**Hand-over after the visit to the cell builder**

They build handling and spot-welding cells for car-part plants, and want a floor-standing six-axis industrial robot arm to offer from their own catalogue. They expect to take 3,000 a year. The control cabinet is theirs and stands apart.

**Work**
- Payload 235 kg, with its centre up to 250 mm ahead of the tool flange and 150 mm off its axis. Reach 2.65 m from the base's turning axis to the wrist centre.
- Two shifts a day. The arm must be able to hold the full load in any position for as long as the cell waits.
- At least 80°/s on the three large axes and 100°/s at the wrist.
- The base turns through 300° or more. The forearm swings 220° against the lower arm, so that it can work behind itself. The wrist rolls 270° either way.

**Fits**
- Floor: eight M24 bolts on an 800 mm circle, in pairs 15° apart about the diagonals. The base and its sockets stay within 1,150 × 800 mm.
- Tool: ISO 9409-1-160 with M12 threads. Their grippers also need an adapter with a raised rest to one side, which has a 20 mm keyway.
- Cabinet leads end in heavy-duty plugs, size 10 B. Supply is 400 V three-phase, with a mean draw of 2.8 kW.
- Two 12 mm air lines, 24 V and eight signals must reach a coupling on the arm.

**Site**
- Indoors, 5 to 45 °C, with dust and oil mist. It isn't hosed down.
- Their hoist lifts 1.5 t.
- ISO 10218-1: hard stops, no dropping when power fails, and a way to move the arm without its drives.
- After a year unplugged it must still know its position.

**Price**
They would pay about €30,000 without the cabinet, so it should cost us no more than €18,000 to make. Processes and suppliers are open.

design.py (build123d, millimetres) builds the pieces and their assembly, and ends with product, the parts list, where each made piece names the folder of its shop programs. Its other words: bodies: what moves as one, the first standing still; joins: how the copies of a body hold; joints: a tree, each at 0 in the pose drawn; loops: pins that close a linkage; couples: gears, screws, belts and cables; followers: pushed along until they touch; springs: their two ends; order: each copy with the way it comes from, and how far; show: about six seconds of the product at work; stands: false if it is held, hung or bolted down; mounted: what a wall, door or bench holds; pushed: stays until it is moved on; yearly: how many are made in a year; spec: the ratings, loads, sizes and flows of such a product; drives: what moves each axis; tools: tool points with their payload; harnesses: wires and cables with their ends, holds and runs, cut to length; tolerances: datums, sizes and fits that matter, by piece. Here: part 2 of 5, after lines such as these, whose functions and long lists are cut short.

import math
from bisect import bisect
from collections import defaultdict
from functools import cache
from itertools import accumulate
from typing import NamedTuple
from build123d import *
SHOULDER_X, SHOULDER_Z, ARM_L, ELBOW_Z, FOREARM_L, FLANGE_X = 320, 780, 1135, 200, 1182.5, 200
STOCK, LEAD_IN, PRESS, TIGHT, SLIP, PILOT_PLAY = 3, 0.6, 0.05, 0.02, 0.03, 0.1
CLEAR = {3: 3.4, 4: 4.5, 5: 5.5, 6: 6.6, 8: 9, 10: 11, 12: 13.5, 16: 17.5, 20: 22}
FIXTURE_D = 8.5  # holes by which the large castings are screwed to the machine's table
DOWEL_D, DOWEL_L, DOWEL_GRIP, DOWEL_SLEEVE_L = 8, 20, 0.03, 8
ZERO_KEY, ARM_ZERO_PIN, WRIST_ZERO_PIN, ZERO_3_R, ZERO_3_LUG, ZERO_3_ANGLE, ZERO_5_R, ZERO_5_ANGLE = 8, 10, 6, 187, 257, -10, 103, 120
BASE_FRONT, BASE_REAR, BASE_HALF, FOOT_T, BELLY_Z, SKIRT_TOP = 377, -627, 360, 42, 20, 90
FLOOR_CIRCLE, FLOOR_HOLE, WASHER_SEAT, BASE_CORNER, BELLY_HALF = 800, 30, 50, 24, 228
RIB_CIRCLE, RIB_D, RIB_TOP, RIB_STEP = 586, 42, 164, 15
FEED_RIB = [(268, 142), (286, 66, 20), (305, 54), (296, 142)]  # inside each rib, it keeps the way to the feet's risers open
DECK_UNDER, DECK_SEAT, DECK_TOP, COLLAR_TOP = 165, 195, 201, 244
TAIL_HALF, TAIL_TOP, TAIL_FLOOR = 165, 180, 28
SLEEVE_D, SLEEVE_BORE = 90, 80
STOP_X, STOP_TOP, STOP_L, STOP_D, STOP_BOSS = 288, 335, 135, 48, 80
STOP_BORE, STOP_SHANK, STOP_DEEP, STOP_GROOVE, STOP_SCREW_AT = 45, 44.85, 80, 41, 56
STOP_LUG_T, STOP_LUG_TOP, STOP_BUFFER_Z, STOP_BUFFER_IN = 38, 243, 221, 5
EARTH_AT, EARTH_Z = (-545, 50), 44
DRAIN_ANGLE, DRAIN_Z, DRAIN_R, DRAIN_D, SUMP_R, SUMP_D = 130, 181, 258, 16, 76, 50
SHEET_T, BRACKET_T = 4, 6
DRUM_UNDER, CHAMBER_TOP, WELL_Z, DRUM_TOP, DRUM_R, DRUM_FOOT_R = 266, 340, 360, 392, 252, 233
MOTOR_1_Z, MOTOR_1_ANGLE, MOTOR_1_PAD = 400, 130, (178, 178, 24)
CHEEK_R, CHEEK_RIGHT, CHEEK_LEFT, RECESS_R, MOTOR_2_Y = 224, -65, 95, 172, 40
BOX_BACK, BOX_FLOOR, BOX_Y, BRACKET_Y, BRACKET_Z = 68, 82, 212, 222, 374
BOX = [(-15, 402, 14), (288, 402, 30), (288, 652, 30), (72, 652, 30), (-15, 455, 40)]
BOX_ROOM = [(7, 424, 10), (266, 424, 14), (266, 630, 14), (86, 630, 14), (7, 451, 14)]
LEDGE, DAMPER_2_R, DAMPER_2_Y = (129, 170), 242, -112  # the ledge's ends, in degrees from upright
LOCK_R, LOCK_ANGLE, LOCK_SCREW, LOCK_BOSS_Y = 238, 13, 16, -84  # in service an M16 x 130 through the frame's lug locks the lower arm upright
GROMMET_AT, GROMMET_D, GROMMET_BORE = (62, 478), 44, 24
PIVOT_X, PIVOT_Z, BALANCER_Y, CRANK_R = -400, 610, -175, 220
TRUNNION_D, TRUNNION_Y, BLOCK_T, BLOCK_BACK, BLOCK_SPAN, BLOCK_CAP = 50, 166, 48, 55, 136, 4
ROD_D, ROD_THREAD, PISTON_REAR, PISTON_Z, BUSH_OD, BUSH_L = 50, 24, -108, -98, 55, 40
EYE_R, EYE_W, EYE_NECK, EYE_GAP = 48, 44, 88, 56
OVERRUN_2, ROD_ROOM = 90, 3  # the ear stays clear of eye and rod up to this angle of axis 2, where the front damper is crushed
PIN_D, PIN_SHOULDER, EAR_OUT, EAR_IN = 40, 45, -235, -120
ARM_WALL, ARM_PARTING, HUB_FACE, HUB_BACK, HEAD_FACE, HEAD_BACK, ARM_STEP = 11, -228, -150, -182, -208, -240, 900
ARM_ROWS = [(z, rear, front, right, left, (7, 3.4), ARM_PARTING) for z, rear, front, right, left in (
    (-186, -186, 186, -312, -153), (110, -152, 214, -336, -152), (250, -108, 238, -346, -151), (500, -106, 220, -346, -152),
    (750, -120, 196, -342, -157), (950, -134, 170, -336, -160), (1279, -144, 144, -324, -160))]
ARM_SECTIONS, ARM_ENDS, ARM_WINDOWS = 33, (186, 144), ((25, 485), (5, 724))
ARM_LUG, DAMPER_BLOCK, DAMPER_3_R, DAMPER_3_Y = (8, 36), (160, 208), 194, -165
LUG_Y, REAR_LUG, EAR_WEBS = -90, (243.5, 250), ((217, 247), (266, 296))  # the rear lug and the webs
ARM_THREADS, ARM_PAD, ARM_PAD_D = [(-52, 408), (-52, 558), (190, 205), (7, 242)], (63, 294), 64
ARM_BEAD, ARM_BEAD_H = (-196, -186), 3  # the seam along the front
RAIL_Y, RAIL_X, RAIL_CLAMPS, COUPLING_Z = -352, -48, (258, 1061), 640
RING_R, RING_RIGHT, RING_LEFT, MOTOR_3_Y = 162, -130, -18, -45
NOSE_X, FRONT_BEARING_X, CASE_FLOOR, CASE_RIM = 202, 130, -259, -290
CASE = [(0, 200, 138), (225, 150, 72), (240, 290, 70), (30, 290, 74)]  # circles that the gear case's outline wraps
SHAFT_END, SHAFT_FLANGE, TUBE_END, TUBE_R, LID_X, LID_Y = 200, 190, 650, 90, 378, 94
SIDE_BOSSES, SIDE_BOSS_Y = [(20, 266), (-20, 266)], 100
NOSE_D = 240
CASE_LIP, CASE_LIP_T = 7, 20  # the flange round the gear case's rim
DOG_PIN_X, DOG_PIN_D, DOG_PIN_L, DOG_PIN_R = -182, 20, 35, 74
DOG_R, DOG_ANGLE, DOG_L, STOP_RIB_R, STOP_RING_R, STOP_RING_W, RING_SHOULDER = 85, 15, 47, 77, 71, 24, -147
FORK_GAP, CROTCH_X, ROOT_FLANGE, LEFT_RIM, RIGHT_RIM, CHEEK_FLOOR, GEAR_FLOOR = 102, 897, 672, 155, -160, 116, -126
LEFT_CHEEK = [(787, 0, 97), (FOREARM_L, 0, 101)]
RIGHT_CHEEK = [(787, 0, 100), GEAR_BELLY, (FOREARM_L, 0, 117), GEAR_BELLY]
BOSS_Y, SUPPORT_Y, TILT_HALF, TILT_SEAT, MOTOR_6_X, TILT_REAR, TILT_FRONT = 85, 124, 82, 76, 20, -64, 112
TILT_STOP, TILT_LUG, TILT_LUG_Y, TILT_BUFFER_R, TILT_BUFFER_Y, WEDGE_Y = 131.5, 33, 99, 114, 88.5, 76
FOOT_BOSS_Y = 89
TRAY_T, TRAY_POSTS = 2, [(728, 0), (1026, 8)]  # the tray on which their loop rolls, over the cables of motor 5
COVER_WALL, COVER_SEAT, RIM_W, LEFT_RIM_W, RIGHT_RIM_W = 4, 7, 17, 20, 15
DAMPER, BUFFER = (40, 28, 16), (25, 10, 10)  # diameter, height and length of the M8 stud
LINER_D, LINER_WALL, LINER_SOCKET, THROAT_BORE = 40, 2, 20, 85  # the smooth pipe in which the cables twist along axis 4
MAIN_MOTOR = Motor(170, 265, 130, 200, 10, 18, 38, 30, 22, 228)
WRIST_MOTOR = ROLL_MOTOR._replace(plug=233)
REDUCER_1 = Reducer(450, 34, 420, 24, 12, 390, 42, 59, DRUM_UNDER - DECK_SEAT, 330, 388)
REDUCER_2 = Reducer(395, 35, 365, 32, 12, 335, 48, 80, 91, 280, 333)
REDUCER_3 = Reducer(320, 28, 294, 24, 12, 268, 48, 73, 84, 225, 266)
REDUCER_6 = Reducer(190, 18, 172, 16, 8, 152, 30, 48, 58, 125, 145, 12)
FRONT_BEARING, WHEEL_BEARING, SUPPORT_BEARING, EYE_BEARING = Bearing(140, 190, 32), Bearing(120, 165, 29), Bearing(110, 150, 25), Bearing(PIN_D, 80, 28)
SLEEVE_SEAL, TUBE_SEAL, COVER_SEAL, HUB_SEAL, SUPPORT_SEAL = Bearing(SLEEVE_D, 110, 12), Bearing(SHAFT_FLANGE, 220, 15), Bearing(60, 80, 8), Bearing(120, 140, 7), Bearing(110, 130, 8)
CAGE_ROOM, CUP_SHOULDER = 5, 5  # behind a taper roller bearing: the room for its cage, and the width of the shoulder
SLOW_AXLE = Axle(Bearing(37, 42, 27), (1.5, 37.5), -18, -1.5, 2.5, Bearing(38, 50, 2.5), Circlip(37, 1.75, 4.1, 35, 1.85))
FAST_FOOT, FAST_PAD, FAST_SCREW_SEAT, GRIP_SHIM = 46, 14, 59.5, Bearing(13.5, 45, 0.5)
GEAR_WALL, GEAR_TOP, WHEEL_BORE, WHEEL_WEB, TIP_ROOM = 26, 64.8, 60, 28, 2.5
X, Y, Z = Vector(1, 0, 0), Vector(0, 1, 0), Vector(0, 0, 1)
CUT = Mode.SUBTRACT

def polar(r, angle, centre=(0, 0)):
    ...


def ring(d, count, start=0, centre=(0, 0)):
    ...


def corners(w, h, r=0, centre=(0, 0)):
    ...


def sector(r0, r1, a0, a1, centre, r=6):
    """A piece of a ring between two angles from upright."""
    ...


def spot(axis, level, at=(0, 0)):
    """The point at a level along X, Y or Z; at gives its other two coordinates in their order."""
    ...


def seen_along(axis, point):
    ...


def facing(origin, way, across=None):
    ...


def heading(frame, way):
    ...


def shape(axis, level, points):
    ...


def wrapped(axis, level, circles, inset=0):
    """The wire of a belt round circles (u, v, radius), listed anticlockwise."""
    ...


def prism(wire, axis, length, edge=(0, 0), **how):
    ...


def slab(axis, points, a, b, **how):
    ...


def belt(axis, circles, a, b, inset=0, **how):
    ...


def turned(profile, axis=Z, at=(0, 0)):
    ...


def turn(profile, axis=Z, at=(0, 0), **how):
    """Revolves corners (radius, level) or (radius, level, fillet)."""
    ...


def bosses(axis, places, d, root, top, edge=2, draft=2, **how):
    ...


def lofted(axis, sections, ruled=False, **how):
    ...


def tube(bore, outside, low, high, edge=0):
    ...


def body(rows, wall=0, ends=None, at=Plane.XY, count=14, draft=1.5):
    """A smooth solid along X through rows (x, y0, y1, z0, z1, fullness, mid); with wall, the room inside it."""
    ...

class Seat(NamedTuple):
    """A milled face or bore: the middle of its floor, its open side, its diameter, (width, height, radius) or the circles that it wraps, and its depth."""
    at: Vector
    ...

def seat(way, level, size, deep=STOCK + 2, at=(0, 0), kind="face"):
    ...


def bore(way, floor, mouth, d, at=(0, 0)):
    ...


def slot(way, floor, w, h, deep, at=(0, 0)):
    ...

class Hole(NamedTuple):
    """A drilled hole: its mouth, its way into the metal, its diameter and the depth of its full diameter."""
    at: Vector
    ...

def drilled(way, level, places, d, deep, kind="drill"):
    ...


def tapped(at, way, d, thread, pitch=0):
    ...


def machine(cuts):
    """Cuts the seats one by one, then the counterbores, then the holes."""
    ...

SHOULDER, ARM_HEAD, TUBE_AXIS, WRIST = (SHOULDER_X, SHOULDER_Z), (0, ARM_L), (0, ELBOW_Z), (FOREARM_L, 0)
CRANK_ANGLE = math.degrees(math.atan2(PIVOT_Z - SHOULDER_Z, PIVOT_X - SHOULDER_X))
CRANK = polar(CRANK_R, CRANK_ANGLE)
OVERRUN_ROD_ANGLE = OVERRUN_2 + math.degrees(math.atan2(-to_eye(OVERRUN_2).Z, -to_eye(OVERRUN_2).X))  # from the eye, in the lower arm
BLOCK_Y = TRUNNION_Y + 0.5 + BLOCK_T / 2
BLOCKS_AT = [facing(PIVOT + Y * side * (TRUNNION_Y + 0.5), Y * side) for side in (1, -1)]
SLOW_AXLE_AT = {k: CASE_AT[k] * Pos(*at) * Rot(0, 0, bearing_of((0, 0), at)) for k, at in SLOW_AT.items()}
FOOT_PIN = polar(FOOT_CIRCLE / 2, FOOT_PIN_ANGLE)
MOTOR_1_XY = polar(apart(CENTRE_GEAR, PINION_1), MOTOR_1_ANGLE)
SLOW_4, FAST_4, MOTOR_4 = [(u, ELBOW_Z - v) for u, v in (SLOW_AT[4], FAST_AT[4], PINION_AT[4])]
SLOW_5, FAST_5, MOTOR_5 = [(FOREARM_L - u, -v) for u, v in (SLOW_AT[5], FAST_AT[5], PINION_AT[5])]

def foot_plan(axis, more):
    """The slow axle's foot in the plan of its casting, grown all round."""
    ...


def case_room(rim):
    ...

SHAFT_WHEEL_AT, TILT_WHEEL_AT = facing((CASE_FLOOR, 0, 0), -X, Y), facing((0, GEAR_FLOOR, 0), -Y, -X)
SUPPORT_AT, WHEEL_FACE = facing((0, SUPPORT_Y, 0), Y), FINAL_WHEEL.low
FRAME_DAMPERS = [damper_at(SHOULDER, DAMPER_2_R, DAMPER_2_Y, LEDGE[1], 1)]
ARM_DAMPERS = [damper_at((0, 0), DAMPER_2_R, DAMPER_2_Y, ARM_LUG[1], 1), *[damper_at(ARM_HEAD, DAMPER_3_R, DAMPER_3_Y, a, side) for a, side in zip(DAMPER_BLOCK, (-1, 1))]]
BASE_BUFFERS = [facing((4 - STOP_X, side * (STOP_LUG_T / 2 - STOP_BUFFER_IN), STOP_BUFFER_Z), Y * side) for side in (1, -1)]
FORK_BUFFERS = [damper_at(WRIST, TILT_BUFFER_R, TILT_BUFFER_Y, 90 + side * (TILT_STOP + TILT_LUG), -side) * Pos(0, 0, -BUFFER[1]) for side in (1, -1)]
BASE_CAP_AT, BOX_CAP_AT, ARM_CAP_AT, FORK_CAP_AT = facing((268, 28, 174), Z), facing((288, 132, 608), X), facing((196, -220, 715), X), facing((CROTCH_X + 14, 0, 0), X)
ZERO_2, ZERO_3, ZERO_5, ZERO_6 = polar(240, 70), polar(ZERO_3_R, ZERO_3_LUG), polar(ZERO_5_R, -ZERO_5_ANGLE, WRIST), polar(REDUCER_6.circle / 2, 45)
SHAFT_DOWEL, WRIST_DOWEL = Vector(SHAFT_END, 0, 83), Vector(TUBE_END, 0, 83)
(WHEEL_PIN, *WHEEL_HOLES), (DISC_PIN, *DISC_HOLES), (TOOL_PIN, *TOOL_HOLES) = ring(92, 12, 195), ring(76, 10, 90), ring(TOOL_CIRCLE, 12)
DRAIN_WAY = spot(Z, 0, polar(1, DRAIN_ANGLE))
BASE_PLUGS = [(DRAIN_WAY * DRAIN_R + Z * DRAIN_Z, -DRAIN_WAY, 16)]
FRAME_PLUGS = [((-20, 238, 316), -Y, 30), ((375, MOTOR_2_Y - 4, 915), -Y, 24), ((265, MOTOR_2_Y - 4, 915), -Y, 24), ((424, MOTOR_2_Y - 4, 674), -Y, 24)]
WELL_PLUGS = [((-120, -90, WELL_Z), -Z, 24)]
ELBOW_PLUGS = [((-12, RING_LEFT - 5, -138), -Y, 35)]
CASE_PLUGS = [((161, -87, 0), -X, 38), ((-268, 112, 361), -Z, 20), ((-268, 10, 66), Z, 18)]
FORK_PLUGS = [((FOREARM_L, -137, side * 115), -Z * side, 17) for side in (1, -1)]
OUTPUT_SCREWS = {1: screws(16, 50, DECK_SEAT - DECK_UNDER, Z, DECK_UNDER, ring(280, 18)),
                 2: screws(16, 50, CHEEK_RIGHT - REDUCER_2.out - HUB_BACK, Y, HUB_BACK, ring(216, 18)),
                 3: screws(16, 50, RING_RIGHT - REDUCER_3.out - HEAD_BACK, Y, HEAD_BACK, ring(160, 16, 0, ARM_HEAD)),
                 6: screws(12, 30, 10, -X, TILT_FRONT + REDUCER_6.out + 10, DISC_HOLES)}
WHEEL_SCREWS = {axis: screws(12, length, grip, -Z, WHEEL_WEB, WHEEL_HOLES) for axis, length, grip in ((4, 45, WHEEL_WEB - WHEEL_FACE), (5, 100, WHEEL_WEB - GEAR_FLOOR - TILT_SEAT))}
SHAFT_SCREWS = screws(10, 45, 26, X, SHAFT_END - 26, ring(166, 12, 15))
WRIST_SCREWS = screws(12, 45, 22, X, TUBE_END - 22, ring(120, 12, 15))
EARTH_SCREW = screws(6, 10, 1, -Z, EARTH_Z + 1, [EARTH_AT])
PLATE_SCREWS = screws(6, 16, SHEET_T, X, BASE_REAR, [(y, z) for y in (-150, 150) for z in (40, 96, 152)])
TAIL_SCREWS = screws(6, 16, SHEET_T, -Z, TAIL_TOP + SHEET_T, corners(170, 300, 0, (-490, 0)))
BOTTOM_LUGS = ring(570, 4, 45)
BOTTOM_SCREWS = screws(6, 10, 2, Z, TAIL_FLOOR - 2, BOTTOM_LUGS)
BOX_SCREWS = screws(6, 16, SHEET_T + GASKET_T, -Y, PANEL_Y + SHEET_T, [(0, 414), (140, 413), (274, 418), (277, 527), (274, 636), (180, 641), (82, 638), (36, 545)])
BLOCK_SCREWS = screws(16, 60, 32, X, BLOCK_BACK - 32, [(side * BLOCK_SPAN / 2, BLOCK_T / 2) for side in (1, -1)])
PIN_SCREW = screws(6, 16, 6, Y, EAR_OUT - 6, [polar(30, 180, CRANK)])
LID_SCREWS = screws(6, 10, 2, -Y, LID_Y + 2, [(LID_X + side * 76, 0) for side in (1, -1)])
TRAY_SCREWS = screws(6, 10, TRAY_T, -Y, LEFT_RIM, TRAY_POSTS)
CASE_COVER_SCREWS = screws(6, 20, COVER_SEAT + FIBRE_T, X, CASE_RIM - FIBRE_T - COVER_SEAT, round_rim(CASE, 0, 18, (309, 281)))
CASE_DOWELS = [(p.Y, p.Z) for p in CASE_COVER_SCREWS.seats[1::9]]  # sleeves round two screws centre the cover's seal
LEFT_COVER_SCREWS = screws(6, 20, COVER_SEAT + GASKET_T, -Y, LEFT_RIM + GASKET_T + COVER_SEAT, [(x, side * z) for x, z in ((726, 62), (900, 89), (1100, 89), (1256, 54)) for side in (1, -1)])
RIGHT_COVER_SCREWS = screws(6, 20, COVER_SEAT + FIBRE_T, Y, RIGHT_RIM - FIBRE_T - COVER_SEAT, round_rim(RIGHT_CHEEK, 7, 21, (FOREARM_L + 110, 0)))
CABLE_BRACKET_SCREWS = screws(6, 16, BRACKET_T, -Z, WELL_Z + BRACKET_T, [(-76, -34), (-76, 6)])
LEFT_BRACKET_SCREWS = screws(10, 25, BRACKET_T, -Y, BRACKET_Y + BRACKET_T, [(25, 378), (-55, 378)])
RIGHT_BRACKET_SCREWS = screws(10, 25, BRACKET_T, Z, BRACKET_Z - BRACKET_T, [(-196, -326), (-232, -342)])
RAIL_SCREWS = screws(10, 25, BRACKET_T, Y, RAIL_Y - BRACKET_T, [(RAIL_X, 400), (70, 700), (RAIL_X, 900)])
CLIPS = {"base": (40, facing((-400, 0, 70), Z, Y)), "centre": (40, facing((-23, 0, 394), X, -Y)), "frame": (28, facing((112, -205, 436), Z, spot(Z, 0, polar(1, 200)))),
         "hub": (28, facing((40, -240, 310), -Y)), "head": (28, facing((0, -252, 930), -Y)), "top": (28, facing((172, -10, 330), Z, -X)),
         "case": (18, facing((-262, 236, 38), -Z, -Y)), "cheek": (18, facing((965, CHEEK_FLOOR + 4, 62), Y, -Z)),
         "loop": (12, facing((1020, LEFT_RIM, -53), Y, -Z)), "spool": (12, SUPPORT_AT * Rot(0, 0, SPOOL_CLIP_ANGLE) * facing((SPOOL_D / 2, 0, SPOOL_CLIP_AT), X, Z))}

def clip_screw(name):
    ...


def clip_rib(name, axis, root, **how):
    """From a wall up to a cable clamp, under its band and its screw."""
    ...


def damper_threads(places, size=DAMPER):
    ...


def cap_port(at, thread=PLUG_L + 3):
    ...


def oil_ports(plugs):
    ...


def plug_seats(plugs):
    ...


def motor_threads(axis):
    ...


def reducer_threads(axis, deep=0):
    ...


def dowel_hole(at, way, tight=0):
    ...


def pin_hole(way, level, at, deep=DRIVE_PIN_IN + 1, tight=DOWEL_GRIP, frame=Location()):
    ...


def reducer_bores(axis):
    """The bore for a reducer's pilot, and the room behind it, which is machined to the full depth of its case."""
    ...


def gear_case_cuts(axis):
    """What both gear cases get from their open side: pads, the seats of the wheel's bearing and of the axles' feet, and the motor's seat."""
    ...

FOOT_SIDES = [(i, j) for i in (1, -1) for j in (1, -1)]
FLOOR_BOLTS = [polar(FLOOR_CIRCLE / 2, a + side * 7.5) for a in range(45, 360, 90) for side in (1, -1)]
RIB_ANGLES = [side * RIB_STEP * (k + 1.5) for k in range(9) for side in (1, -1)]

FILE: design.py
@cache
def base_casting():
    with BuildPart() as base:
        lofted(Z, [(-STOCK, corners(2 * BASE_FRONT, 2 * BASE_HALF, BASE_CORNER)), (FOOT_T + 14, corners(2 * BASE_FRONT - 4, 2 * BASE_HALF - 4, BASE_CORNER)), (SKIRT_TOP, corners(640, 630, 150))], ruled=True)
        for i, j in FOOT_SIDES:
            lofted(Z, [(z, [(i * x, j * y, r) for x, y, r in ((420, edge, 2), (inner, edge - 12, 24), (edge - 12, inner, 24), (edge, 420, 2), (420, 420, 2))])
                       for z, edge, inner in ((FOOT_T, 208, 296), (SKIRT_TOP + 2, 156, 306))], ruled=True, mode=CUT)
        turn([(0, 60), (314, 60), (308, SKIRT_TOP - 2), (266, 172, 20), (238, 192, 14), (236, COLLAR_TOP, 3), (228, COLLAR_TOP, 2), (227, DECK_TOP, 3), (0, DECK_TOP)])
        for axis in (X, Y):
            slab(axis, [(-BELLY_HALF, -8), (BELLY_HALF, -8), (160, BELLY_Z, 90), (-160, BELLY_Z, 90)], -400, 400, mode=CUT)
        slab(Z, corners(400, 2 * TAIL_HALF, 8, (BASE_REAR + SHEET_T + 200, 0)), BELLY_Z - 4, TAIL_TOP, edge=(0, 5))  # tail for the connectors
        add([Rot(0, 0, angle) * Solid.make_loft([shape(Z, z, corners(80, wide, wide / 2.6, (RIB_CIRCLE / 2 + out - 40, 0))) for z, wide, out in ((76, RIB_D + 8, 28), (RIB_TOP - 4, RIB_D, 17), (RIB_TOP, RIB_D - 7, 13))], True)
                 for angle in RIB_ANGLES])
        lofted(Z, [(80, corners(90, 150, 20, (272, 0))), (BASE_CAP_AT.position.Z + STOCK, corners(70, 124, 20, (256, 0)))])
        slab(X, corners(46, 48, 14, (0, 122)), 296, 330, mode=CUT)
        for y in (-62, 62):
            slab(Y, [(260, 70), (342, 70), (292, 168, 10), (260, 168)], y - 14, y + 14, edge=(6, 6))  # ribs beside the pad
        slab(Z, corners(80, STOP_LUG_T, 8, (4 - STOP_X, 0)), 150, STOP_LUG_TOP, edge=(0, 6))  # lug that the stop pin meets
        turn([(0, -5), (303, -5), (301, 72, 20), (254, 163, 16), (215, 184, 10), (175, 180), (168, DECK_UNDER - STOCK), (0, DECK_UNDER - STOCK)], mode=CUT)
        with Locations([Rot(0, 0, angle) for angle in RIB_ANGLES]):
            slab(Y, FEED_RIB, -RIB_D / 2 + 3, RIB_D / 2 - 3)
        for w, h, x in ((400, 250, BASE_FRONT - 218), (250, 2 * BASE_HALF - 36, 0)):
            slab(Z, corners(w, h, 24, (x, 0)), -5, FOOT_T + 10, edge=(0, 12), mode=CUT)
        slab(X, corners(270, 132, 16, (0, TAIL_FLOOR + 66)), BASE_REAR - 5, -150, mode=CUT)
        slab(X, corners(304, 124, 16, (0, TAIL_FLOOR + 66)), BASE_REAR + 28, -385, mode=CUT)
        slab(Z, corners(190, 266, 16, (-485, 0)), 100, TAIL_TOP + 5, mode=CUT)
        bosses(Z, [tuple(BASE_CAP_AT.position)[:2]], 36, 170, 125)
        clip_rib("base", Z, TAIL_FLOOR - 2)
        bosses(Z, [EARTH_AT], 26, TAIL_FLOOR - 2, EARTH_Z)
        for x, y in BOTTOM_LUGS:
            belt(Z, [(x, y, 12), (1.1 * x, 1.1 * y, 20)], TAIL_FLOOR, FOOT_T + 10)
        add(facing(Z * DRAIN_Z, DRAIN_WAY) * turned([(0, 160), (18, 160), (18, DRAIN_R, 2), (0, DRAIN_R)]))
        turn(tube(0, SLEEVE_D - 2 * STOCK, 150, 220), mode=CUT)
        bosses(Z, [polar(SUMP_R, DRAIN_ANGLE)], SUMP_D, DECK_TOP + 1, DRAIN_Z - DRAIN_D / 2 - 1, edge=1, draft=1, mode=CUT)
        machine([*plug_seats(BASE_PLUGS), *[Seat(at.position, heading(at, Z), BUFFER[0] + 9, STOP_BUFFER_IN + 1) for at in BASE_BUFFERS]])
    return base.part


BASE_FIXTURE = drilled(-Z, FOOT_T, [(i * 335, j * 328) for i, j in FOOT_SIDES], FIXTURE_D, FOOT_T + 4)
BASE_CUTS = [*[seat(-Z, 0, (200, 180, 10), at=(i * 290, j * 282)) for i, j in FOOT_SIDES], seat(-Z, DECK_UNDER, 350),
             bore(Z, DECK_SEAT, DECK_TOP, REDUCER_1.carrier), bore(Z, DECK_UNDER - 1, DECK_SEAT, SLEEVE_D), seat(Z, BASE_CAP_AT.position.Z, 52, 22, tuple(BASE_CAP_AT.position)[:2]),
             *BASE_FIXTURE, *[seat(Z, FOOT_T - 2, WASHER_SEAT, 10, at) for at in FLOOR_BOLTS], *drilled(-Z, FOOT_T - 2, FLOOR_BOLTS, FLOOR_HOLE, FOOT_T),
             *[tapped((i * x, j * y, FOOT_T), -Z, d, 24) for i, j in FOOT_SIDES for x, y, d in ((284, 284, 16), (292, 326, 12))], *[tapped((*polar(RIB_CIRCLE / 2 - 4, a), RIB_TOP), -Z, 12, 22) for a in RIB_ANGLES],
             *OUTPUT_SCREWS[1].through(), *PLATE_SCREWS.threads(), *TAIL_SCREWS.threads(), *BOTTOM_SCREWS.threads(), *clip_screw("base").threads(), *EARTH_SCREW.threads(), cap_port(BASE_CAP_AT),
             Hole(*BASE_PLUGS[0][:2], DRAIN_D, 10 * DRAIN_D), *oil_ports(BASE_PLUGS), tapped(BASE_BUFFERS[0].position, -Y, 8, STOP_LUG_T - STOP_BUFFER_IN), slot(Z, COLLAR_TOP - 6, ZERO_KEY, 22, 7, (0, -232))]


def make_base():
    with BuildPart() as base:
        add(base_casting())
        machine(BASE_CUTS)
    return base.part


UPWARD = Plane(origin=(0, 0, 0), x_dir=Z, z_dir=Y)  # rows (z, rear, front, right, left)
NECK_ROWS = [(300, 110, 225, -70, 70, 3), (350, 104, 268, -108, 104, 3.5), (400, 100, 304, -106, 102, 4), (460, 98, 352, -84, 94, 5), (550, 96, 426, -62, 88, 6), (640, 98, 486, -57, 80, 6), (740, 108, 522, -52, 56, 6)]
NECK_ROOM = [(360, 116, 150, 186, 0), (410, 136, 164, 188, -3), (470, 160, 136, 199, 4), (544, 162, 118, 200, 13)]
# The right horn deepens toward the drum, where its half of the balancer's pull bends it most; its root and core
RIGHT_HORN_ROWS = [(-335, -388, -343, 500, 612, 4), (-290, -386, -334, 442, 558, 4), (-220, -368, -290, 400, 490, 4), (-180, -350, -254, 377, 462, 4), (-130, -322, -206, 338, 438, 4), (-40, -270, -186, 304, 408, 4),
                   (50, -236, -200, 322, 380, 3)]
HORN_ROOM = [(-176, -326, -274, 398, 440, 3), (-130, -302, -228, 368, 418, 3), (-80, -274, -176, 364, 402, 3), (-30, -246, -168, 363, 390, 3)]
PAD_X = PIVOT_X + BLOCK_BACK


@cache
def frame_casting():
    with BuildPart() as frame:
        turn([(0, DRUM_UNDER - STOCK), (DRUM_FOOT_R, DRUM_UNDER - STOCK), (238, 300, 60), (DRUM_R, 345, 60), (DRUM_R, DRUM_TOP, 10), (226, DRUM_TOP, 8), (220, WELL_Z, 10), (0, WELL_Z)])
        add(body(NECK_ROWS, at=UPWARD))
        turn([(0, CHEEK_RIGHT - STOCK), (CHEEK_R - 5, CHEEK_RIGHT - STOCK, 5), (CHEEK_R, 25, 70), (CHEEK_R - 24, CHEEK_LEFT, 14), (RECESS_R, CHEEK_LEFT, 8), (0, CHEEK_LEFT - 1)], Y, SHOULDER)
        slab(Y, sector(206, 266, *LEDGE, SHOULDER), -135, -10, edge=(5, 5))
        slab(Y, sector(200, 256, 2, 24, SHOULDER), -60, 14, edge=(4, 4))  # lug for the locking screw
        bosses(Y, [polar(LOCK_R, 90 - LOCK_ANGLE, SHOULDER)], 34, -50, LOCK_BOSS_Y)
        slab(Y, BOX, BOX_BACK, BOX_Y + STOCK, edge=(8, 0))
        lofted(Z, [(318, corners(150, 100, 40, (90, 118))), (404, corners(290, 132, 14, (135, 141)))])  # corbel under the box
        lofted(Z, [(305, corners(120, 120, 55, polar(160, MOTOR_1_ANGLE))), (355, corners(182, 182, 26, MOTOR_1_XY)), (MOTOR_1_Z + STOCK, corners(*MOTOR_1_PAD, MOTOR_1_XY))], ruled=True)
        slab(Y, corners(124, 38, 16, (-15, 378)), 180, BRACKET_Y + STOCK + 1)
        slab(Y, corners(230, 58, 13, (-50, 377)), BRACKET_Y + STOCK, 270, mode=CUT)
        turn(tube(0, 409, -140, CHEEK_RIGHT - STOCK), Y, SHOULDER, mode=CUT)
        add(body(RIGHT_HORN_ROWS))
        slab(Y, [(-150, 350, 5), (-205, 470, 90), (-300, 590, 30), (-338, 590, 5), (-338, 500, 60), (-232, 330, 5)], -6, 37, edge=(9, 9))  # left horn
        for side in (1, -1):
            y = BALANCER_Y + side * BLOCK_Y
            slab(Y, [(PAD_X - STOCK, 520, 10), (-285, 505, 20), (-280, 600, 80), (-305, 700, 16), (PAD_X - STOCK, 700, 10)], y - 26, y + 26, edge=(8, 8))  # the milled pad runs out in the cast radius
        bosses(Z, [(STOP_X, 0)], STOP_BOSS, 444, STOP_TOP - STOCK, draft=1)
        bosses(Z, [(102, -208)], 52, 345, CLIPS["frame"][1].position.Z)
        belt(Z, [(p.X, p.Y, 17) for p in RIGHT_BRACKET_SCREWS.seats], BRACKET_Z, 440, edge=(2, 0))
        bosses(Y, [FRAME_PLUGS[0][0][::2]], 42, 215, 246)
        turn([(0, MOTOR_2_Y + STOCK), (116, MOTOR_2_Y + STOCK), (120, MOTOR_2_Y - 2), (RECESS_R - 5, MOTOR_2_Y - 2, 4), (RECESS_R, CHEEK_LEFT - 6, 10), (RECESS_R + 8, CHEEK_LEFT + 1), (0, CHEEK_LEFT + 1)], Y, SHOULDER, mode=CUT)
        slab(Y, [(150, 600, 4), (420, 600, 4), (440, 650, 4), (150, 650, 4)], 30, 90, edge=(0, 3))  # shelf under motor 2
        slab(Y, [(150, 600), (288, 600), (288, 652, 30), (150, 652)], 60, 110)
        turn([(0, -80), (REDUCER_2.body / 2 - STOCK, -80), (REDUCER_2.body / 2 - STOCK, -30, 4), (CHEEK_R - 20, -26, 10), (CHEEK_R - 20, 20, 14), (118, 20), (112, 10), (62, 10), (62, 60), (0, 60)], Y, SHOULDER, mode=CUT)
        slab(Y, corners(44, 104, 8, (SHOULDER_X, SHOULDER_Z + 156)), 12, 22, edge=(3, 0))  # feeds the seat of motor 2 from the rim
        turn([(0, 250), (REDUCER_1.body / 2 - STOCK, 250), (REDUCER_1.body / 2 - STOCK, 300, 4), (222, 304, 8), (222, CHAMBER_TOP, 10), (48, CHAMBER_TOP), (48, WELL_Z), (58, WELL_Z), (58, 410), (0, 410)], mode=CUT)
        turn([(0, 310), (26, 310), (26, 345), (62, 372), (62, 420), (0, 420)], Z, MOTOR_1_XY, mode=CUT)
        slab(Y, BOX_ROOM, BOX_FLOOR, BOX_Y + 10, edge=(8, 0), mode=CUT)
        slab(Y, [(120, 430, 16), (260, 430, 16), (260, 548, 16), (120, 655, 16)], -36, 100, edge=(12, 0), mode=CUT)
        lofted(Z, [(z, corners(w, h, 34, (x, y))) for z, w, h, x, y in NECK_ROOM], ruled=True, mode=CUT)
        turn(tube(0, GROMMET_D, BOX_BACK - 1, BOX_FLOOR + 1), Y, GROMMET_AT, mode=CUT)
        slab(Y, [(304, 455, 10), (412, 590, 14), (304, 590, 14)], 44, 120, edge=(8, 0), mode=CUT)
        slab(Y, [(300, 470, 10), (374, 558, 12), (300, 558, 12)], -38, 58, edge=(8, 0), mode=CUT)  # the front wall stays thick enough to feed the cheek from the stop's boss; this core and the next five
        slab(Y, [(296, 540, 8), (346, 540, 8), (420, 630, 10), (296, 630, 10)], 38, 66, mode=CUT)
        slab(Y, [(120, 530, 8), (256, 530, 8), (256, 626, 10), (120, 626, 10)], 38, 100, mode=CUT)
        slab(Y, sector(224, 250, LEDGE[0] + 6, LEDGE[1] - 9, SHOULDER), -140, -34, mode=CUT)
        lofted(Z, [(362, corners(180, 76, 20, (114, 131))), (432, corners(236, 102, 20, (138, 143)))], mode=CUT)
        add(body(HORN_ROOM, count=8), mode=CUT)
    return frame.part


DATUM_BORE = bore(-Z, WELL_Z - 12, CHAMBER_TOP, 102)  # cut with the bore of reducer 1; the seat of motor 1 is placed from it
FRAME_CUTS = [seat(-Y, CHEEK_RIGHT, 402, at=SHOULDER), *reducer_bores(2),
              seat(Y, MOTOR_2_Y, 240, at=SHOULDER), seat(Y, MOTOR_2_Y - 31, MAIN_MOTOR.pilot, 31, SHOULDER, "line"), seat(Y, BOX_Y, (330, 262, 10), at=(136, 531)),
              seat(Y, BRACKET_Y, (200, 52, 10), at=(-40, 377)),
              seat(-Z, DRUM_UNDER, 476), *reducer_bores(1), DATUM_BORE, seat(-Z, STOP_TOP, STOP_BOSS - 2, 15, (STOP_X, 0)),
              seat(Z, MOTOR_1_Z, (182, 182, 10), at=MOTOR_1_XY), bore(Z, MOTOR_1_Z - 10, MOTOR_1_Z, MAIN_MOTOR.pilot, MOTOR_1_XY), bore(Z, WELL_Z - 13, WELL_Z, SLEEVE_SEAL.outside),
              *[seat(-X, PAD_X, (64, 196, 10), at=(BALANCER_Y + side * BLOCK_Y, PIVOT_Z)) for side in (1, -1)],
              *drilled(Y, LOCK_BOSS_Y, [polar(LOCK_R, 90 - LOCK_ANGLE, SHOULDER)], CLEAR[LOCK_SCREW], 102), *drilled(Z, STOP_TOP, [(STOP_X, 0)], STOP_BORE, STOP_DEEP + 3), tapped((STOP_X + STOP_BOSS / 2 + 2, 0, STOP_TOP + STOP_SCREW_AT), -X, 8, 24),
              *reducer_threads(1), *reducer_threads(2), *motor_threads(1), *motor_threads(2), *[h for at in BLOCKS_AT for h in BLOCK_SCREWS.moved(at).threads()],
              *BOX_SCREWS.threads(), *CABLE_BRACKET_SCREWS.threads(), *LEFT_BRACKET_SCREWS.threads(), *RIGHT_BRACKET_SCREWS.threads(), *clip_screw("frame").threads(),
              *damper_threads(FRAME_DAMPERS), *plug_seats(FRAME_PLUGS), *oil_ports(FRAME_PLUGS + WELL_PLUGS), cap_port(BOX_CAP_AT, 26),
              slot(-Z, DRUM_UNDER + 6, ZERO_KEY, 20, 7, (0, -237)), *drilled(Y, -60, [(SHOULDER_X + ZERO_2[0], SHOULDER_Z + ZERO_2[1])], ARM_ZERO_PIN, 76, "ream")]


def make_frame():
    with BuildPart() as frame:
        add(frame_casting())
        machine(FRAME_CUTS)
    return frame.part


HUB_OPENING, HEAD_OPENING = [(0, 0, 138), (15, 66, 118)], [(0, ARM_L, 104), (0, ARM_L - 60, 60)]
HUB_COLLAR_T, HUB_COLLAR_Y, HUB_COLLAR_SLOPE = 15, -272, 8  # inside the hub's opening, a collar carries the arm's twist round it; its end slopes with the skin


@cache
def arm_room():
    with BuildPart() as room:
        add(body(ARM_ROWS, ARM_WALL, ARM_ENDS, UPWARD, ARM_SECTIONS))
        slab(X, [(HEAD_BACK + 10, ARM_STEP - 14, 12), (-120, ARM_STEP - 24), (-120, 1320), (HEAD_BACK + 10, 1320)], -220, 240, mode=CUT)
        bosses(Y, [ARM_HEAD], 220, -200, HEAD_BACK - STOCK, mode=CUT)
        bosses(Y, [(0, 0)], 300, -140, HUB_BACK - STOCK, draft=60, mode=CUT)  # the hub tapers into the wall
        prism(Pos(Y * HUB_COLLAR_Y) * Rot(HUB_COLLAR_SLOPE, 0, 0) * wrapped(Y, 0, HUB_OPENING, -HUB_COLLAR_T), Y, -100, edge=(5, 0), mode=CUT)
        for name in ("hub", "head"):
            clip_rib(name, Y, HUB_FACE, mode=CUT)
        bosses(Y, [(p.X, p.Z) for p in RAIL_SCREWS.seats], 28, -350, -312, mode=CUT)
        bosses(X, [tuple(ARM_CAP_AT.position)[1:]], 40, 200, 164, mode=CUT)
    return room.part


@cache
def arm_casting():
    with BuildPart() as arm:
        add(body(ARM_ROWS, -ARM_BEAD_H, ARM_ENDS, UPWARD, ARM_SECTIONS))
        slab(Y, [(100, -120), (300, -120), (300, ARM_STEP - 30), (100, ARM_STEP - 30)], *ARM_BEAD, mode=Mode.INTERSECT)
        add(body(ARM_ROWS, 0, ARM_ENDS, UPWARD, ARM_SECTIONS))
        slab(X, [(HEAD_FACE - 3, ARM_STEP, 10), (-120, ARM_STEP - 10), (-120, 1320), (HEAD_FACE - 3, 1320)], -220, 240, mode=CUT)
        bosses(Y, [(0, 0)], 330, -200, HUB_FACE + STOCK)
        bosses(Y, [ARM_HEAD], 254, -220, HEAD_FACE + STOCK)
        slab(Y, sector(172, 240, *DAMPER_BLOCK, ARM_HEAD), -220, -143, edge=(0, 4))
        for x in (-45, 20):
            slab(Y, corners(12, 84, 5, (x, ARM_STEP + 52)), -190, -140, mode=CUT)
        turn(tube(0, REDUCER_3.flange + 10, HEAD_FACE + STOCK, -140), Y, ARM_HEAD, mode=CUT)
        bosses(Y, ARM_THREADS, 30, -185, HUB_FACE, edge=3, draft=10)
        slab(Y, sector(218, 272, *ARM_LUG, (0, 0)), -162, LUG_Y + STOCK)
        bosses(Y, [(p.X, p.Z) for p in RAIL_SCREWS.seats], 30, -300, RAIL_Y)
        add(arm_room(), mode=CUT)
        ear = [(*CRANK, EYE_R - 2), (*polar(159, CRANK_ANGLE + 19), 16), (*polar(159, CRANK_ANGLE - 19), 16)]
        belt(Y, ear, EAR_OUT - STOCK, EAR_IN, edge=(3, 3))
        for web in EAR_WEBS:
            slab(Y, sector(160, 193, *web, (0, 0)), -185, EAR_IN - 1)
        slab(Y, [(*polar(r, 90 - REAR_LUG[k]), 4) for r, k in ((208, 0), (208, 1), (266, 1), (266, 0))], EAR_IN - 26, LUG_Y, edge=(0, 3))
        belt(Y, [(*CRANK, EYE_R + 2.5), (*polar(260, CRANK_ANGLE - 30), 37), (*polar(290, CRANK_ANGLE), 30), (*polar(260, CRANK_ANGLE + 30), 39)], BALANCER_Y - EYE_GAP / 2, BALANCER_Y + EYE_GAP / 2, mode=CUT)
        belt(Y, [(*at, ROD_D / 2 + ROD_ROOM) for at in (CRANK, polar(CRANK_R, OVERRUN_ROD_ANGLE, CRANK))], BALANCER_Y - EYE_W / 2 - ROD_ROOM, BALANCER_Y + EYE_GAP / 2, mode=CUT)
        turn(tube(0, 344, HUB_FACE + STOCK, -100), Y, mode=CUT)
        turn(tube(0, 78, -340, EAR_OUT - STOCK + 1), Y, CRANK, mode=CUT)
        machine([Seat(ARM_CAP_AT.position, X, 46, 8), seat(-Y, -341, ARM_PAD_D, 8, ARM_PAD)])
        for at, r, relief, floor, back in (((0, 0), REDUCER_2, 90, CHEEK_RIGHT - REDUCER_2.out, HUB_BACK), (ARM_HEAD, REDUCER_3, 62, RING_RIGHT - REDUCER_3.out, HEAD_BACK)):
            turn([(0, floor - STOCK), (relief - 2, floor - STOCK, 3), (relief, floor + STOCK), (r.carrier / 2 - STOCK, floor + STOCK), (r.carrier / 2 - STOCK, floor + 12), (0, floor + 12)], Y, at, mode=CUT)
            turn([(0, back + STOCK), (relief - 2, back + STOCK, 3), (relief, back - 5), (0, back - 5)], Y, at, mode=CUT)
        belt(Y, HUB_OPENING, -400, -245, mode=CUT)
        belt(Y, HEAD_OPENING, -400, -270, mode=CUT)
        for x, z in ARM_WINDOWS:
            belt(Y, [(x, z - 13, 33), (x, z + 13, 33)], -200, -140, mode=CUT)
    return arm.part


ARM_FIXTURE = [h for way, level in ((-Y, -144), (Y, -350)) for h in drilled(way, level, [(-10, 290), (130, 400), (130, 620), (-10, 830), (100, 830)], FIXTURE_D, 38)]

ARM_CUTS = [seat(Y, HUB_FACE, 342), seat(Y, LUG_Y, (156, 122, 10), at=polar(245, 90 - sum(ARM_LUG) / 2)), bore(Y, CHEEK_RIGHT - REDUCER_2.out, HUB_FACE, REDUCER_2.carrier), seat(Y, HEAD_FACE, 264, at=ARM_HEAD), bore(Y, RING_RIGHT - REDUCER_3.out, HEAD_FACE, REDUCER_3.carrier, ARM_HEAD),
            seat(-Y, HUB_BACK, 242), seat(-Y, HEAD_BACK, 192, at=ARM_HEAD), seat(-Y, EAR_OUT, 74, at=CRANK),
            *drilled(Y, EAR_OUT, [CRANK], PIN_SHOULDER, 36, "ream"), *drilled(Y, BALANCER_Y + EYE_GAP / 2 - 1, [CRANK], PIN_D, 32, "ream"),
            *ARM_FIXTURE, *OUTPUT_SCREWS[2].through(), *OUTPUT_SCREWS[3].through(), *PIN_SCREW.threads(), *RAIL_SCREWS.threads(), *damper_threads(ARM_DAMPERS),
            cap_port(ARM_CAP_AT), *[tapped(spot(Y, HUB_FACE, at), -Y, 10, 22) for at in ARM_THREADS],
            *drilled(-Y, LUG_Y, [ZERO_2], ARM_ZERO_PIN, 15, "ream"), *drilled(-Y, -143, [polar(ZERO_3_R, ZERO_3_LUG - ZERO_3_ANGLE, ARM_HEAD)], ARM_ZERO_PIN, 15, "ream"),
            tapped(spot(Y, LUG_Y, polar(LOCK_R, 90 - LOCK_ANGLE)), -Y, LOCK_SCREW, 32),
            *[h for name in ("hub", "head") for h in clip_screw(name).threads()], *drilled(Y, -350, [(p.X, p.Z) for name in ("hub", "head") for p in clip_screw(name).seats] + [polar(16, 270, ARM_PAD)], 14, 32)]


def make_lower_arm():
    with BuildPart() as arm:
        add(arm_casting())
        machine(ARM_CUTS)
    return arm.part


ELBOW_ROWS = [(-30, -152, 152, -122, -30, 5), (50, -152, 156, -126, -20, 5), (110, -160, 172, -122, 6, 4.5), (170, -184, 178, -112, 50, 4), (215, -196, 178, -98, 60, 4)]


@cache
def elbow_casting():
    wall = CASE_FLOOR + GEAR_WALL
    with BuildPart() as elbow:
        turn([(0, wall - 5), (128, wall - 5), (122, -190, 60), (108, -110, 80), (108, 92, 30), (126, 135, 20), (126, 186, 3), (NOSE_D / 2, 188), (NOSE_D / 2, NOSE_X + STOCK), (0, NOSE_X + STOCK)], X, TUBE_AXIS)
        turn([(0, RING_RIGHT - STOCK), (RING_R, RING_RIGHT - STOCK), (RING_R + 2, -70, 80), (RING_R - 6, RING_LEFT, 12), (0, RING_LEFT)], Y)
        add(body(ELBOW_ROWS, at=UPWARD, count=10))
        lofted(Y, [(-180, sector(150, 208, 38, 80, (0, 0), 10)), (-140, sector(150, 214, 38, 80, (0, 0), 10)), (-62, sector(120, 160, 36, 72, (0, 0), 10))], ruled=True)  # lug that meets the dampers
        slab(Z, corners(420, 96, 22, (-22, -10)), 270, CLIPS["top"][1].position.Z, edge=(0, 8))  # pad for extra equipment
        belt(X, CASE, CASE_RIM - STOCK, wall - 3, edge=(0, 12))
        belt(X, CASE, CASE_RIM - STOCK, CASE_RIM + CASE_LIP_T, -CASE_LIP, edge=(0, 4))
        slab(Y, corners(130, 80, 14, (10, 172)), -90, -121, edge=(0, 6))  # pad on the right side
        slab(X, corners(134, 134, 20, MOTOR_4), wall - 12, wall + STOCK)
        slab(Z, corners(40, 56, 10, (-262, 226)), CLIPS["case"][1].position.Z, 100, edge=(3, 0))
        belt(Y, [(-30, -140, 30), (*ZERO_3, 25)], -85, -45, edge=(6, 6))  # lug for the zero pin
        bosses(Y, SIDE_BOSSES, 20, 76, SIDE_BOSS_Y)
        belt(X, foot_plan(4, 4), wall - 8, wall + 28, edge=(0, 6))
        belt(X, case_room(RIM_W), CASE_RIM - 10, CASE_FLOOR + 10, edge=(0, 4), mode=CUT)
        bosses(X, [TUBE_AXIS], 190, CASE_FLOOR + 14, CASE_FLOOR - STOCK)
        bosses(X, [FAST_4], FAST_FOOT + 20, CASE_FLOOR + 14, CASE_FLOOR - FAST_PAD - STOCK)
        belt(X, foot_plan(4, -STOCK), CASE_FLOOR, CASE_FLOOR - SLOW_AXLE.sole - STOCK, mode=CUT)
        bosses(X, ring(WRIST_MOTOR.circle, 4, 45, MOTOR_4), 20, CASE_FLOOR + 14, CASE_FLOOR + 2)
        turn([(0, -280), (75, -280), (75, -212), (96, -195, 10), (96, 95, 10), (89, 112), (89, 166), (107, 172), (107, 220), (0, 220)], X, TUBE_AXIS, mode=CUT)
        slab(X, sector(STOP_RIB_R - 1, 102, 90 - DOG_ANGLE, 90 + DOG_ANGLE, TUBE_AXIS, 0.5), -216, DOG_PIN_X + 12)
        turn(tube(0, 2 * STOP_RIB_R, -220, RING_SHOULDER), X, TUBE_AXIS, mode=CUT)
        turn([(0, -280), (WRIST_MOTOR.pilot / 2 - STOCK, -280), (WRIST_MOTOR.pilot / 2 - STOCK, wall + STOCK), (89, wall + STOCK), (91, wall + 70), (0, wall + 70)], X, MOTOR_4, mode=CUT)
        turn([(0, -190), (RING_R + 4, -190), (RING_R + 4, RING_RIGHT - STOCK), (REDUCER_3.body / 2 - STOCK, RING_RIGHT - STOCK), (REDUCER_3.body / 2 - STOCK, -82), (REDUCER_3.body / 2 - 12, -76), (62, -72), (62, -30), (0, -30)], Y, mode=CUT)
        slab(Y, [(-112, -112, 75), (112, -112, 75), (112, 90, 30), (-112, 90, 30)], MOTOR_3_Y + STOCK, 40, mode=CUT)
        belt(Y, [(*ELBOW_PLUGS[0][0][::2], 13), (-9, -105, 13)], -88, -54, mode=CUT)  # oil way
        machine(plug_seats(CASE_PLUGS))
    return elbow.part


ELBOW_CUTS = [seat(-Y, RING_RIGHT, 326), *reducer_bores(3), seat(Y, MOTOR_3_Y, (174, 174, 20)), seat(Y, MOTOR_3_Y - 28, MAIN_MOTOR.pilot, 28, kind="line"),
              seat(-X, CASE_RIM, (484, 344, 10), at=(85, 213)), *gear_case_cuts(4),
              seat(X, NOSE_X, 246, at=TUBE_AXIS), bore(X, NOSE_X - 19, NOSE_X, TUBE_SEAL.outside, TUBE_AXIS), bore(X, FRONT_BEARING_X, 170, FRONT_BEARING.outside, TUBE_AXIS),
              *reducer_threads(3), *motor_threads(3), *motor_threads(4), *CASE_COVER_SCREWS.threads(), *clip_screw("top").threads(), *clip_screw("case").threads(),
              *[tapped((x, y, CLIPS["top"][1].position.Z), -Z, 12, 18) for x, y, _ in corners(200, 56, 0, (-60, -10))], *plug_seats(ELBOW_PLUGS), *oil_ports(ELBOW_PLUGS + CASE_PLUGS),
              *[tapped(spot(Y, SIDE_BOSS_Y, at), -Y, 8, 12) for at in SIDE_BOSSES], *drilled(X, CASE_RIM, CASE_DOWELS, DOWEL_D - DOWEL_GRIP, DOWEL_SLEEVE_L / 2, "ream"),
              *drilled(-Y, -45, [ZERO_3], ARM_ZERO_PIN, 42, "ream"), slot(Y, 115, 22, ZERO_KEY, 6, (NOSE_X - 2, ELBOW_Z))]


def make_elbow_housing():
    with BuildPart() as elbow:
        add(elbow_casting())
        machine(ELBOW_CUTS)
    return elbow.part


# The rolling upper arm is a shaft and a tube screwed together, as the lathe takes 500 mm
SHAFT_SPIGOT, TUBE_SPIGOT, SPIGOT_L = 146, 96, 6
COLLAR_T, COLLAR_PLAY = 4, 0.5  # the collar of the liner's bush is shut in between the tube's spigot and the floor of the fork's bore
SHAFT_REAR, SHAFT_SHOULDER, FLANGE_BACK = CASE_FLOOR - WHEEL_FACE, FRONT_BEARING_X + FRONT_BEARING.width, SHAFT_END - SHAFT_SCREWS.grip
FRONT_JOURNAL, WHEEL_JOURNAL, SUPPORT_JOURNAL = [b.bore + TIGHT for b in (FRONT_BEARING, WHEEL_BEARING, SUPPORT_BEARING)]


def spigot(d, face):
    return [((d - PILOT_PLAY) / 2, face), ((d - PILOT_PLAY) / 2, face + SPIGOT_L - 1), (d / 2 - 1, face + SPIGOT_L)]


SHAFT_OUTSIDE = [(59.4, SHAFT_REAR), (WHEEL_JOURNAL / 2, SHAFT_REAR + LEAD_IN), (WHEEL_JOURNAL / 2, RING_SHOULDER), (63, RING_SHOULDER), (63, 98), (69, 113), (69, 126), (FRONT_JOURNAL / 2, 128), (FRONT_JOURNAL / 2, SHAFT_SHOULDER),
                 (74.5, SHAFT_SHOULDER), (74.5, FLANGE_BACK), (SHAFT_FLANGE / 2 - 1, FLANGE_BACK), (SHAFT_FLANGE / 2, FLANGE_BACK + 2), (SHAFT_FLANGE / 2, SHAFT_END), *spigot(SHAFT_SPIGOT, SHAFT_END)]
SHAFT_BORE = [(WHEEL_BORE / 2 + 1, SHAFT_REAR), (WHEEL_BORE / 2, SHAFT_REAR + 1), (WHEEL_BORE / 2, CASE_FLOOR + 24)]
SHAFT_CORE = [(0, CASE_FLOOR - 40), (27, CASE_FLOOR - 40), (27, DOG_PIN_X + 12, 10), (49, RING_SHOULDER + 10, 10), (49, 150), (44, SHAFT_END + 46), (0, SHAFT_END + 46)]
DOG_PIN_AT = facing((DOG_PIN_X, DOG_PIN_R - DOG_PIN_L, 0), Y)
SHAFT_CUTS = [*WHEEL_SCREWS[4].moved(SHAFT_WHEEL_AT).threads(), pin_hole(-Z, WHEEL_FACE, WHEEL_PIN, frame=SHAFT_WHEEL_AT), *SHAFT_SCREWS.through(), dowel_hole(SHAFT_DOWEL, -X), *drilled(-Y, 61, [(DOG_PIN_X, 0)], DOG_PIN_D - DOWEL_GRIP, 22, "ream")]


def solid_of(line):
    """The profile between a line and the axis."""
    return [(0, line[0][1]), *line, (0, line[-1][1])]


def make_arm_shaft():
    with BuildPart() as shaft:
        turn(solid_of(SHAFT_OUTSIDE), X)
        turn(SHAFT_CORE, X, mode=CUT)
        turn(solid_of(SHAFT_BORE), X, mode=CUT)
        machine(SHAFT_CUTS)
    return shaft.part


STOP_RING_AT, STOP_RING_BORE = facing((RING_SHOULDER - 0.5, 0, 0), -X, -Y), WHEEL_BEARING.bore + 0.3


@cache
def stop_ring_casting():
    """The dog lies on x."""
    with BuildPart() as casting:
        turn([(0, -STOCK), (STOP_RING_R + 1, -STOCK), (STOP_RING_R, STOP_RING_W), (0, STOP_RING_W)])
        dog = sector(64, DOG_R, 90 - DOG_ANGLE, 90 + DOG_ANGLE, (0, 0), 2)
        lofted(Z, [(-STOCK, [(x + 1.2 * (1 if x > STOP_RING_R else -1), 1.08 * y, r) for x, y, r in dog]), (DOG_L, dog)])
        turn([(0, -STOCK), (56, -STOCK), (57, STOP_RING_W), (0, STOP_RING_W)], mode=CUT)
    return casting.part


def make_stop_ring():
    with BuildPart() as stop_ring:
        add(stop_ring_casting())
        machine([seat(-Z, 0, 200), bore(-Z, STOP_RING_W + 1, 0, STOP_RING_BORE)])
    return stop_ring.part


LID = [(LID_X + x, z, r) for x, z, r in ((-98, 0, 22), (-48, -44, 40), (48, -44, 40), (98, 0, 22), (48, 44, 40), (-48, 44, 40))]
LID_OPENING = [(LID_X - 32, 0, 32), (LID_X + 32, 0, 32)]
TUBE_SKIN = [(0, SHAFT_END - STOCK), (98, SHAFT_END - STOCK), (99, NOSE_X + 2), (113, NOSE_X + 6, 3), (113, 226, 4), (102, 230, 5), (TUBE_R + 3, 275, 120), (TUBE_R + 2, 488, 6), (TUBE_R - 3, 498, 6),
             (TUBE_R - 3, 580, 50), (108, 630, 30), (109, TUBE_END + SPIGOT_L + STOCK), (0, TUBE_END + SPIGOT_L + STOCK)]
# The wrist's screws lie inside the tube: a long driver reaches them through its rear end, and in service a ratchet through the lid's opening
SCREW_ROOM, THROAT_D, SCREW_SEAT_X = 140, 80, TUBE_END - WRIST_SCREWS.grip
TUBE_CORE = [(0, SHAFT_END - 45), (SCREW_ROOM / 2, SHAFT_END - 45), (SCREW_ROOM / 2, 228, 4), (TUBE_R - 9, 240, 12), (TUBE_R - 13, SCREW_SEAT_X - STOCK, 6), (THROAT_D / 2, SCREW_SEAT_X - STOCK), (THROAT_D / 2, TUBE_END + 50), (0, TUBE_END + 50)]


@cache
def tube_casting():
    with BuildPart() as arm_tube:
        turn(TUBE_SKIN, X)
        lofted(Y, [(y, [(LID_X + (1 + more) * (x - LID_X), (1 + 2 * more) * z, r + 4) for x, z, r in LID]) for y, more in ((60, 0.12), (LID_Y + STOCK, 0.09))])
        lofted(Y, [(y, corners(44 + more, 28 + more, 8, (548, 0))) for y, more in ((80, 8), (TUBE_R + 2, 0))])  # small pad ahead of the lid
        turn(TUBE_CORE, X, mode=CUT)
        belt(Y, LID_OPENING, 50, 110, mode=CUT)
    return arm_tube.part


TUBE_REAR = [(0, SHAFT_END - 5), (105, SHAFT_END - 5), (105, SHAFT_END), (SHAFT_SPIGOT / 2 + 1, SHAFT_END), (SHAFT_SPIGOT / 2, SHAFT_END + 1), (SHAFT_SPIGOT / 2, SHAFT_END + SPIGOT_L + 2), (0, SHAFT_END + SPIGOT_L + 2)]
TUBE_THROAT = [(THROAT_BORE / 2 + LEAD_IN, TUBE_END + SPIGOT_L), (THROAT_BORE / 2, TUBE_END + SPIGOT_L - LEAD_IN), (THROAT_BORE / 2, SCREW_SEAT_X - STOCK - 1)]
TUBE_FRONT = [(0, TUBE_END + SPIGOT_L), *spigot(TUBE_SPIGOT - SLIP, TUBE_END)[::-1], (115, TUBE_END), (115, TUBE_END + 15), (0, TUBE_END + 15)]
LID_THREADS = LID_SCREWS.threads(19)
TUBE_CUTS = [seat(Y, LID_Y, (222, 120, 10), at=(LID_X, 0)), slot(Y, 108, 36, ZERO_KEY, 6, (217, 0)), seat(-X, SCREW_SEAT_X, SCREW_ROOM), *SHAFT_SCREWS.threads(), *LID_THREADS, tapped((565, 0, TUBE_R - 3), -Z, 8, 13),
             *drilled(-X, TUBE_END, [(p.Y, p.Z) for p in WRIST_SCREWS.seats], CLEAR[WRIST_SCREWS.d], WRIST_SCREWS.grip + 1), dowel_hole(SHAFT_DOWEL, X, DOWEL_GRIP), dowel_hole(WRIST_DOWEL, -X, DOWEL_GRIP)]


def make_arm_tube():
    with BuildPart() as arm_tube:
        add(tube_casting())
        turn(TUBE_REAR, X, mode=CUT)
        turn(TUBE_FRONT, X, mode=CUT)
        turn(solid_of(TUBE_THROAT), X, mode=CUT)
        machine(TUBE_CUTS)
    return arm_tube.part


FORK_ROWS = [(TUBE_END - STOCK, -110, 110, -110, 110, 2), (690, -114, 114, -111, 111, 2.2), (750, -134, 134, -111, 111, 3), (830, -146, 144, -112, 112, 4), (910, -148, 142, -111, 111, 4.5), (1010, -140, 128, -98, 98, 4.5)]


def along_seat(at, length):
    """A point on the face that a buffer of axis 5 stands on, outward from its middle."""
    out = heading(at, Z).cross(Y)
    return seen_along(Y, at.position + out * (length if out.X < 0 else -length))


LOOP_POST = seen_along(Y, clip_screw("loop").seats[0])
WEDGE = [(*along_seat(FORK_BUFFERS[k], length), 3) for k, length in ((0, -18), (0, 26), (1, 26), (1, -18))]


@cache
def fork_casting():
    motor_seat = GEAR_FLOOR + GEAR_WALL + STOCK
    with BuildPart() as fork:
        add(body(FORK_ROWS, draft=0))
        slab(Z, corners(300, 2 * FORK_GAP + 2, 92, (CROTCH_X + 150, 0)), -150, 150, mode=CUT)
        belt(Y, LEFT_CHEEK, FORK_GAP, LEFT_RIM + STOCK, edge=(14, 0))
        belt(Y, RIGHT_CHEEK, -FORK_GAP, RIGHT_RIM - STOCK, edge=(20, 0))
        slab(X, corners(62, 56, 10), CROTCH_X - 6, CROTCH_X + 14, edge=(0, 3))
        bosses(Y, [WRIST], 178, -FORK_GAP - 4, -BOSS_Y, edge=4, draft=5)
        add(Solid.make_loft([wrapped(Y, y, foot_plan(5, more)) for y, more in ((-FORK_GAP - 2, 15), (-FOOT_BOSS_Y, -3))], True))
        bosses(Y, [seen_along(Y, (SLOW_AXLE_AT[5] * Pos(*FOOT_PIN)).position)], 20, -FORK_GAP, -BOSS_Y, draft=5)
        slab(Y, WEDGE, FORK_GAP + 2, WEDGE_Y, edge=(0, 1.5))
        bosses(Y, [WRIST], 170, FORK_GAP + 4, BOSS_Y, edge=4, draft=5)
        belt(Y, LEFT_CHEEK, CHEEK_FLOOR, LEFT_RIM + 10, LEFT_RIM_W, edge=(4, 0), mode=CUT)
        belt(Y, RIGHT_CHEEK, -CHEEK_FLOOR, RIGHT_RIM - 10, RIGHT_RIM_W, edge=(4, 0), mode=CUT)
        slab(Y, corners(168, 172, 26, (803, 0)), motor_seat, CHEEK_FLOOR - 12, edge=(0, 20), mode=CUT)  # room of motor 5
        slab(Y, [(744, -68, 14), (887, -78, 14), (887, 78, 14), (744, 68, 14)], 60, CHEEK_FLOOR + 10, mode=CUT)
        slab(Y, corners(80, 44, 10, (890, 56)), 84, CHEEK_FLOOR + 10, edge=(8, 0), mode=CUT)
        slab(Y, corners(80, 90, 10, (900, 5)), 100, CHEEK_FLOOR + 10, edge=(8, 0), mode=CUT)  # room for the fingers under the plug of motor 5
        turn([(0, 630), (TUBE_SPIGOT / 2 - STOCK, 630), (TUBE_SPIGOT / 2 - STOCK, ROOT_FLANGE + STOCK), (88, ROOT_FLANGE + STOCK, 3), (92, 745), (0, 745)], X, mode=CUT)
        bosses(Y, [WRIST], 190, -CHEEK_FLOOR + 4, GEAR_FLOOR - STOCK)
        bosses(Y, [FAST_5], FAST_FOOT + 20, -CHEEK_FLOOR + 4, GEAR_FLOOR - FAST_PAD - STOCK)
        belt(Y, foot_plan(5, -STOCK), GEAR_FLOOR, GEAR_FLOOR - SLOW_AXLE.sole - STOCK, mode=CUT)
        bosses(Y, ring(WRIST_MOTOR.circle, 4, 45, MOTOR_5), 20, -CHEEK_FLOOR + 4, GEAR_FLOOR + 2)
        bosses(Y, [WRIST], 178, CHEEK_FLOOR - 4, SUPPORT_Y)
        bosses(Y, [(965, 52)], 40, CHEEK_FLOOR - 4, CLIPS["cheek"][1].position.Y)
        belt(Y, [(*LOOP_POST, 10), (*polar(14, 270, LOOP_POST), 13)], CHEEK_FLOOR - 4, LEFT_RIM + 1)  # posts of the tray
        bosses(Y, TRAY_POSTS, 18, CHEEK_FLOOR - 4, LEFT_RIM + 1)
        turn([(0, -140), (67, -140), (67, 0), (62, 0), (62, 140), (0, 140)], Y, WRIST, mode=CUT)
        turn(tube(0, WRIST_MOTOR.pilot - 2 * STOCK, -140, -80), Y, MOTOR_5, mode=CUT)
        machine(plug_seats(FORK_PLUGS))
    return fork.part


SUPPORT_CUP = SUPPORT_Y - SUPPORT_BEARING.width
FORK_CUTS = [seat(-Y, RIGHT_RIM, (660, 300, 10), at=(1005, 0)), *gear_case_cuts(5), bore(-Y, -BOSS_Y + 1, GEAR_FLOOR + WHEEL_BEARING.width + CAGE_ROOM, HUB_SEAL.outside, WRIST),
             seat(Y, LEFT_RIM, (630, 240, 10), at=(990, 0)), bore(Y, SUPPORT_CUP, SUPPORT_Y, SUPPORT_BEARING.outside, WRIST),
             seat(Y, SUPPORT_CUP - CAGE_ROOM, SUPPORT_BEARING.outside - 2 * CUP_SHOULDER, CAGE_ROOM, WRIST), bore(Y, BOSS_Y - 1, SUPPORT_CUP - CAGE_ROOM, SUPPORT_SEAL.outside, WRIST),
             *[seat(Y, LEFT_RIM - TRAY_T, 24, at=at) for at in TRAY_POSTS], seat(Y, LEFT_RIM - TRAY_T, 30, at=LOOP_POST), *TRAY_SCREWS.threads(),
             seat(-X, TUBE_END, 230), bore(-X, TUBE_END + SPIGOT_L + COLLAR_T + COLLAR_PLAY, TUBE_END, TUBE_SPIGOT), *WRIST_SCREWS.threads(30), dowel_hole(WRIST_DOWEL, X, -SLIP), *drilled(-Y, LEFT_RIM, [ZERO_5], WRIST_ZERO_PIN, LEFT_RIM - FORK_GAP + 1, "ream"),
             *motor_threads(5), *LEFT_COVER_SCREWS.threads(), *RIGHT_COVER_SCREWS.threads(), *clip_screw("cheek").threads(), *clip_screw("loop").threads(), *damper_threads(FORK_BUFFERS, BUFFER), cap_port(FORK_CAP_AT, 27), *oil_ports(FORK_PLUGS)]


def make_wrist_fork():
    with BuildPart() as fork:
        add(fork_casting())
        machine(FORK_CUTS)
    return fork.part


TILT_ROWS = [(TILT_REAR - STOCK, -72, 72, -68, 68, 6), (10, -74, 74, -71, 71, 5), (55, -78, 78, -77, 77, 2.8), (100, -79, 79, -79, 79, 2)]
TILT_FLANGE_X, TILT_FLANGE_R = 92, REDUCER_6.flange / 2
TILT_EAR = [(TILT_FLANGE_X, 20, 10), (*polar(94, TILT_LUG), 3), (TILT_FRONT - 1, (TILT_FRONT - 1) * math.tan(math.radians(TILT_LUG)), 2)]
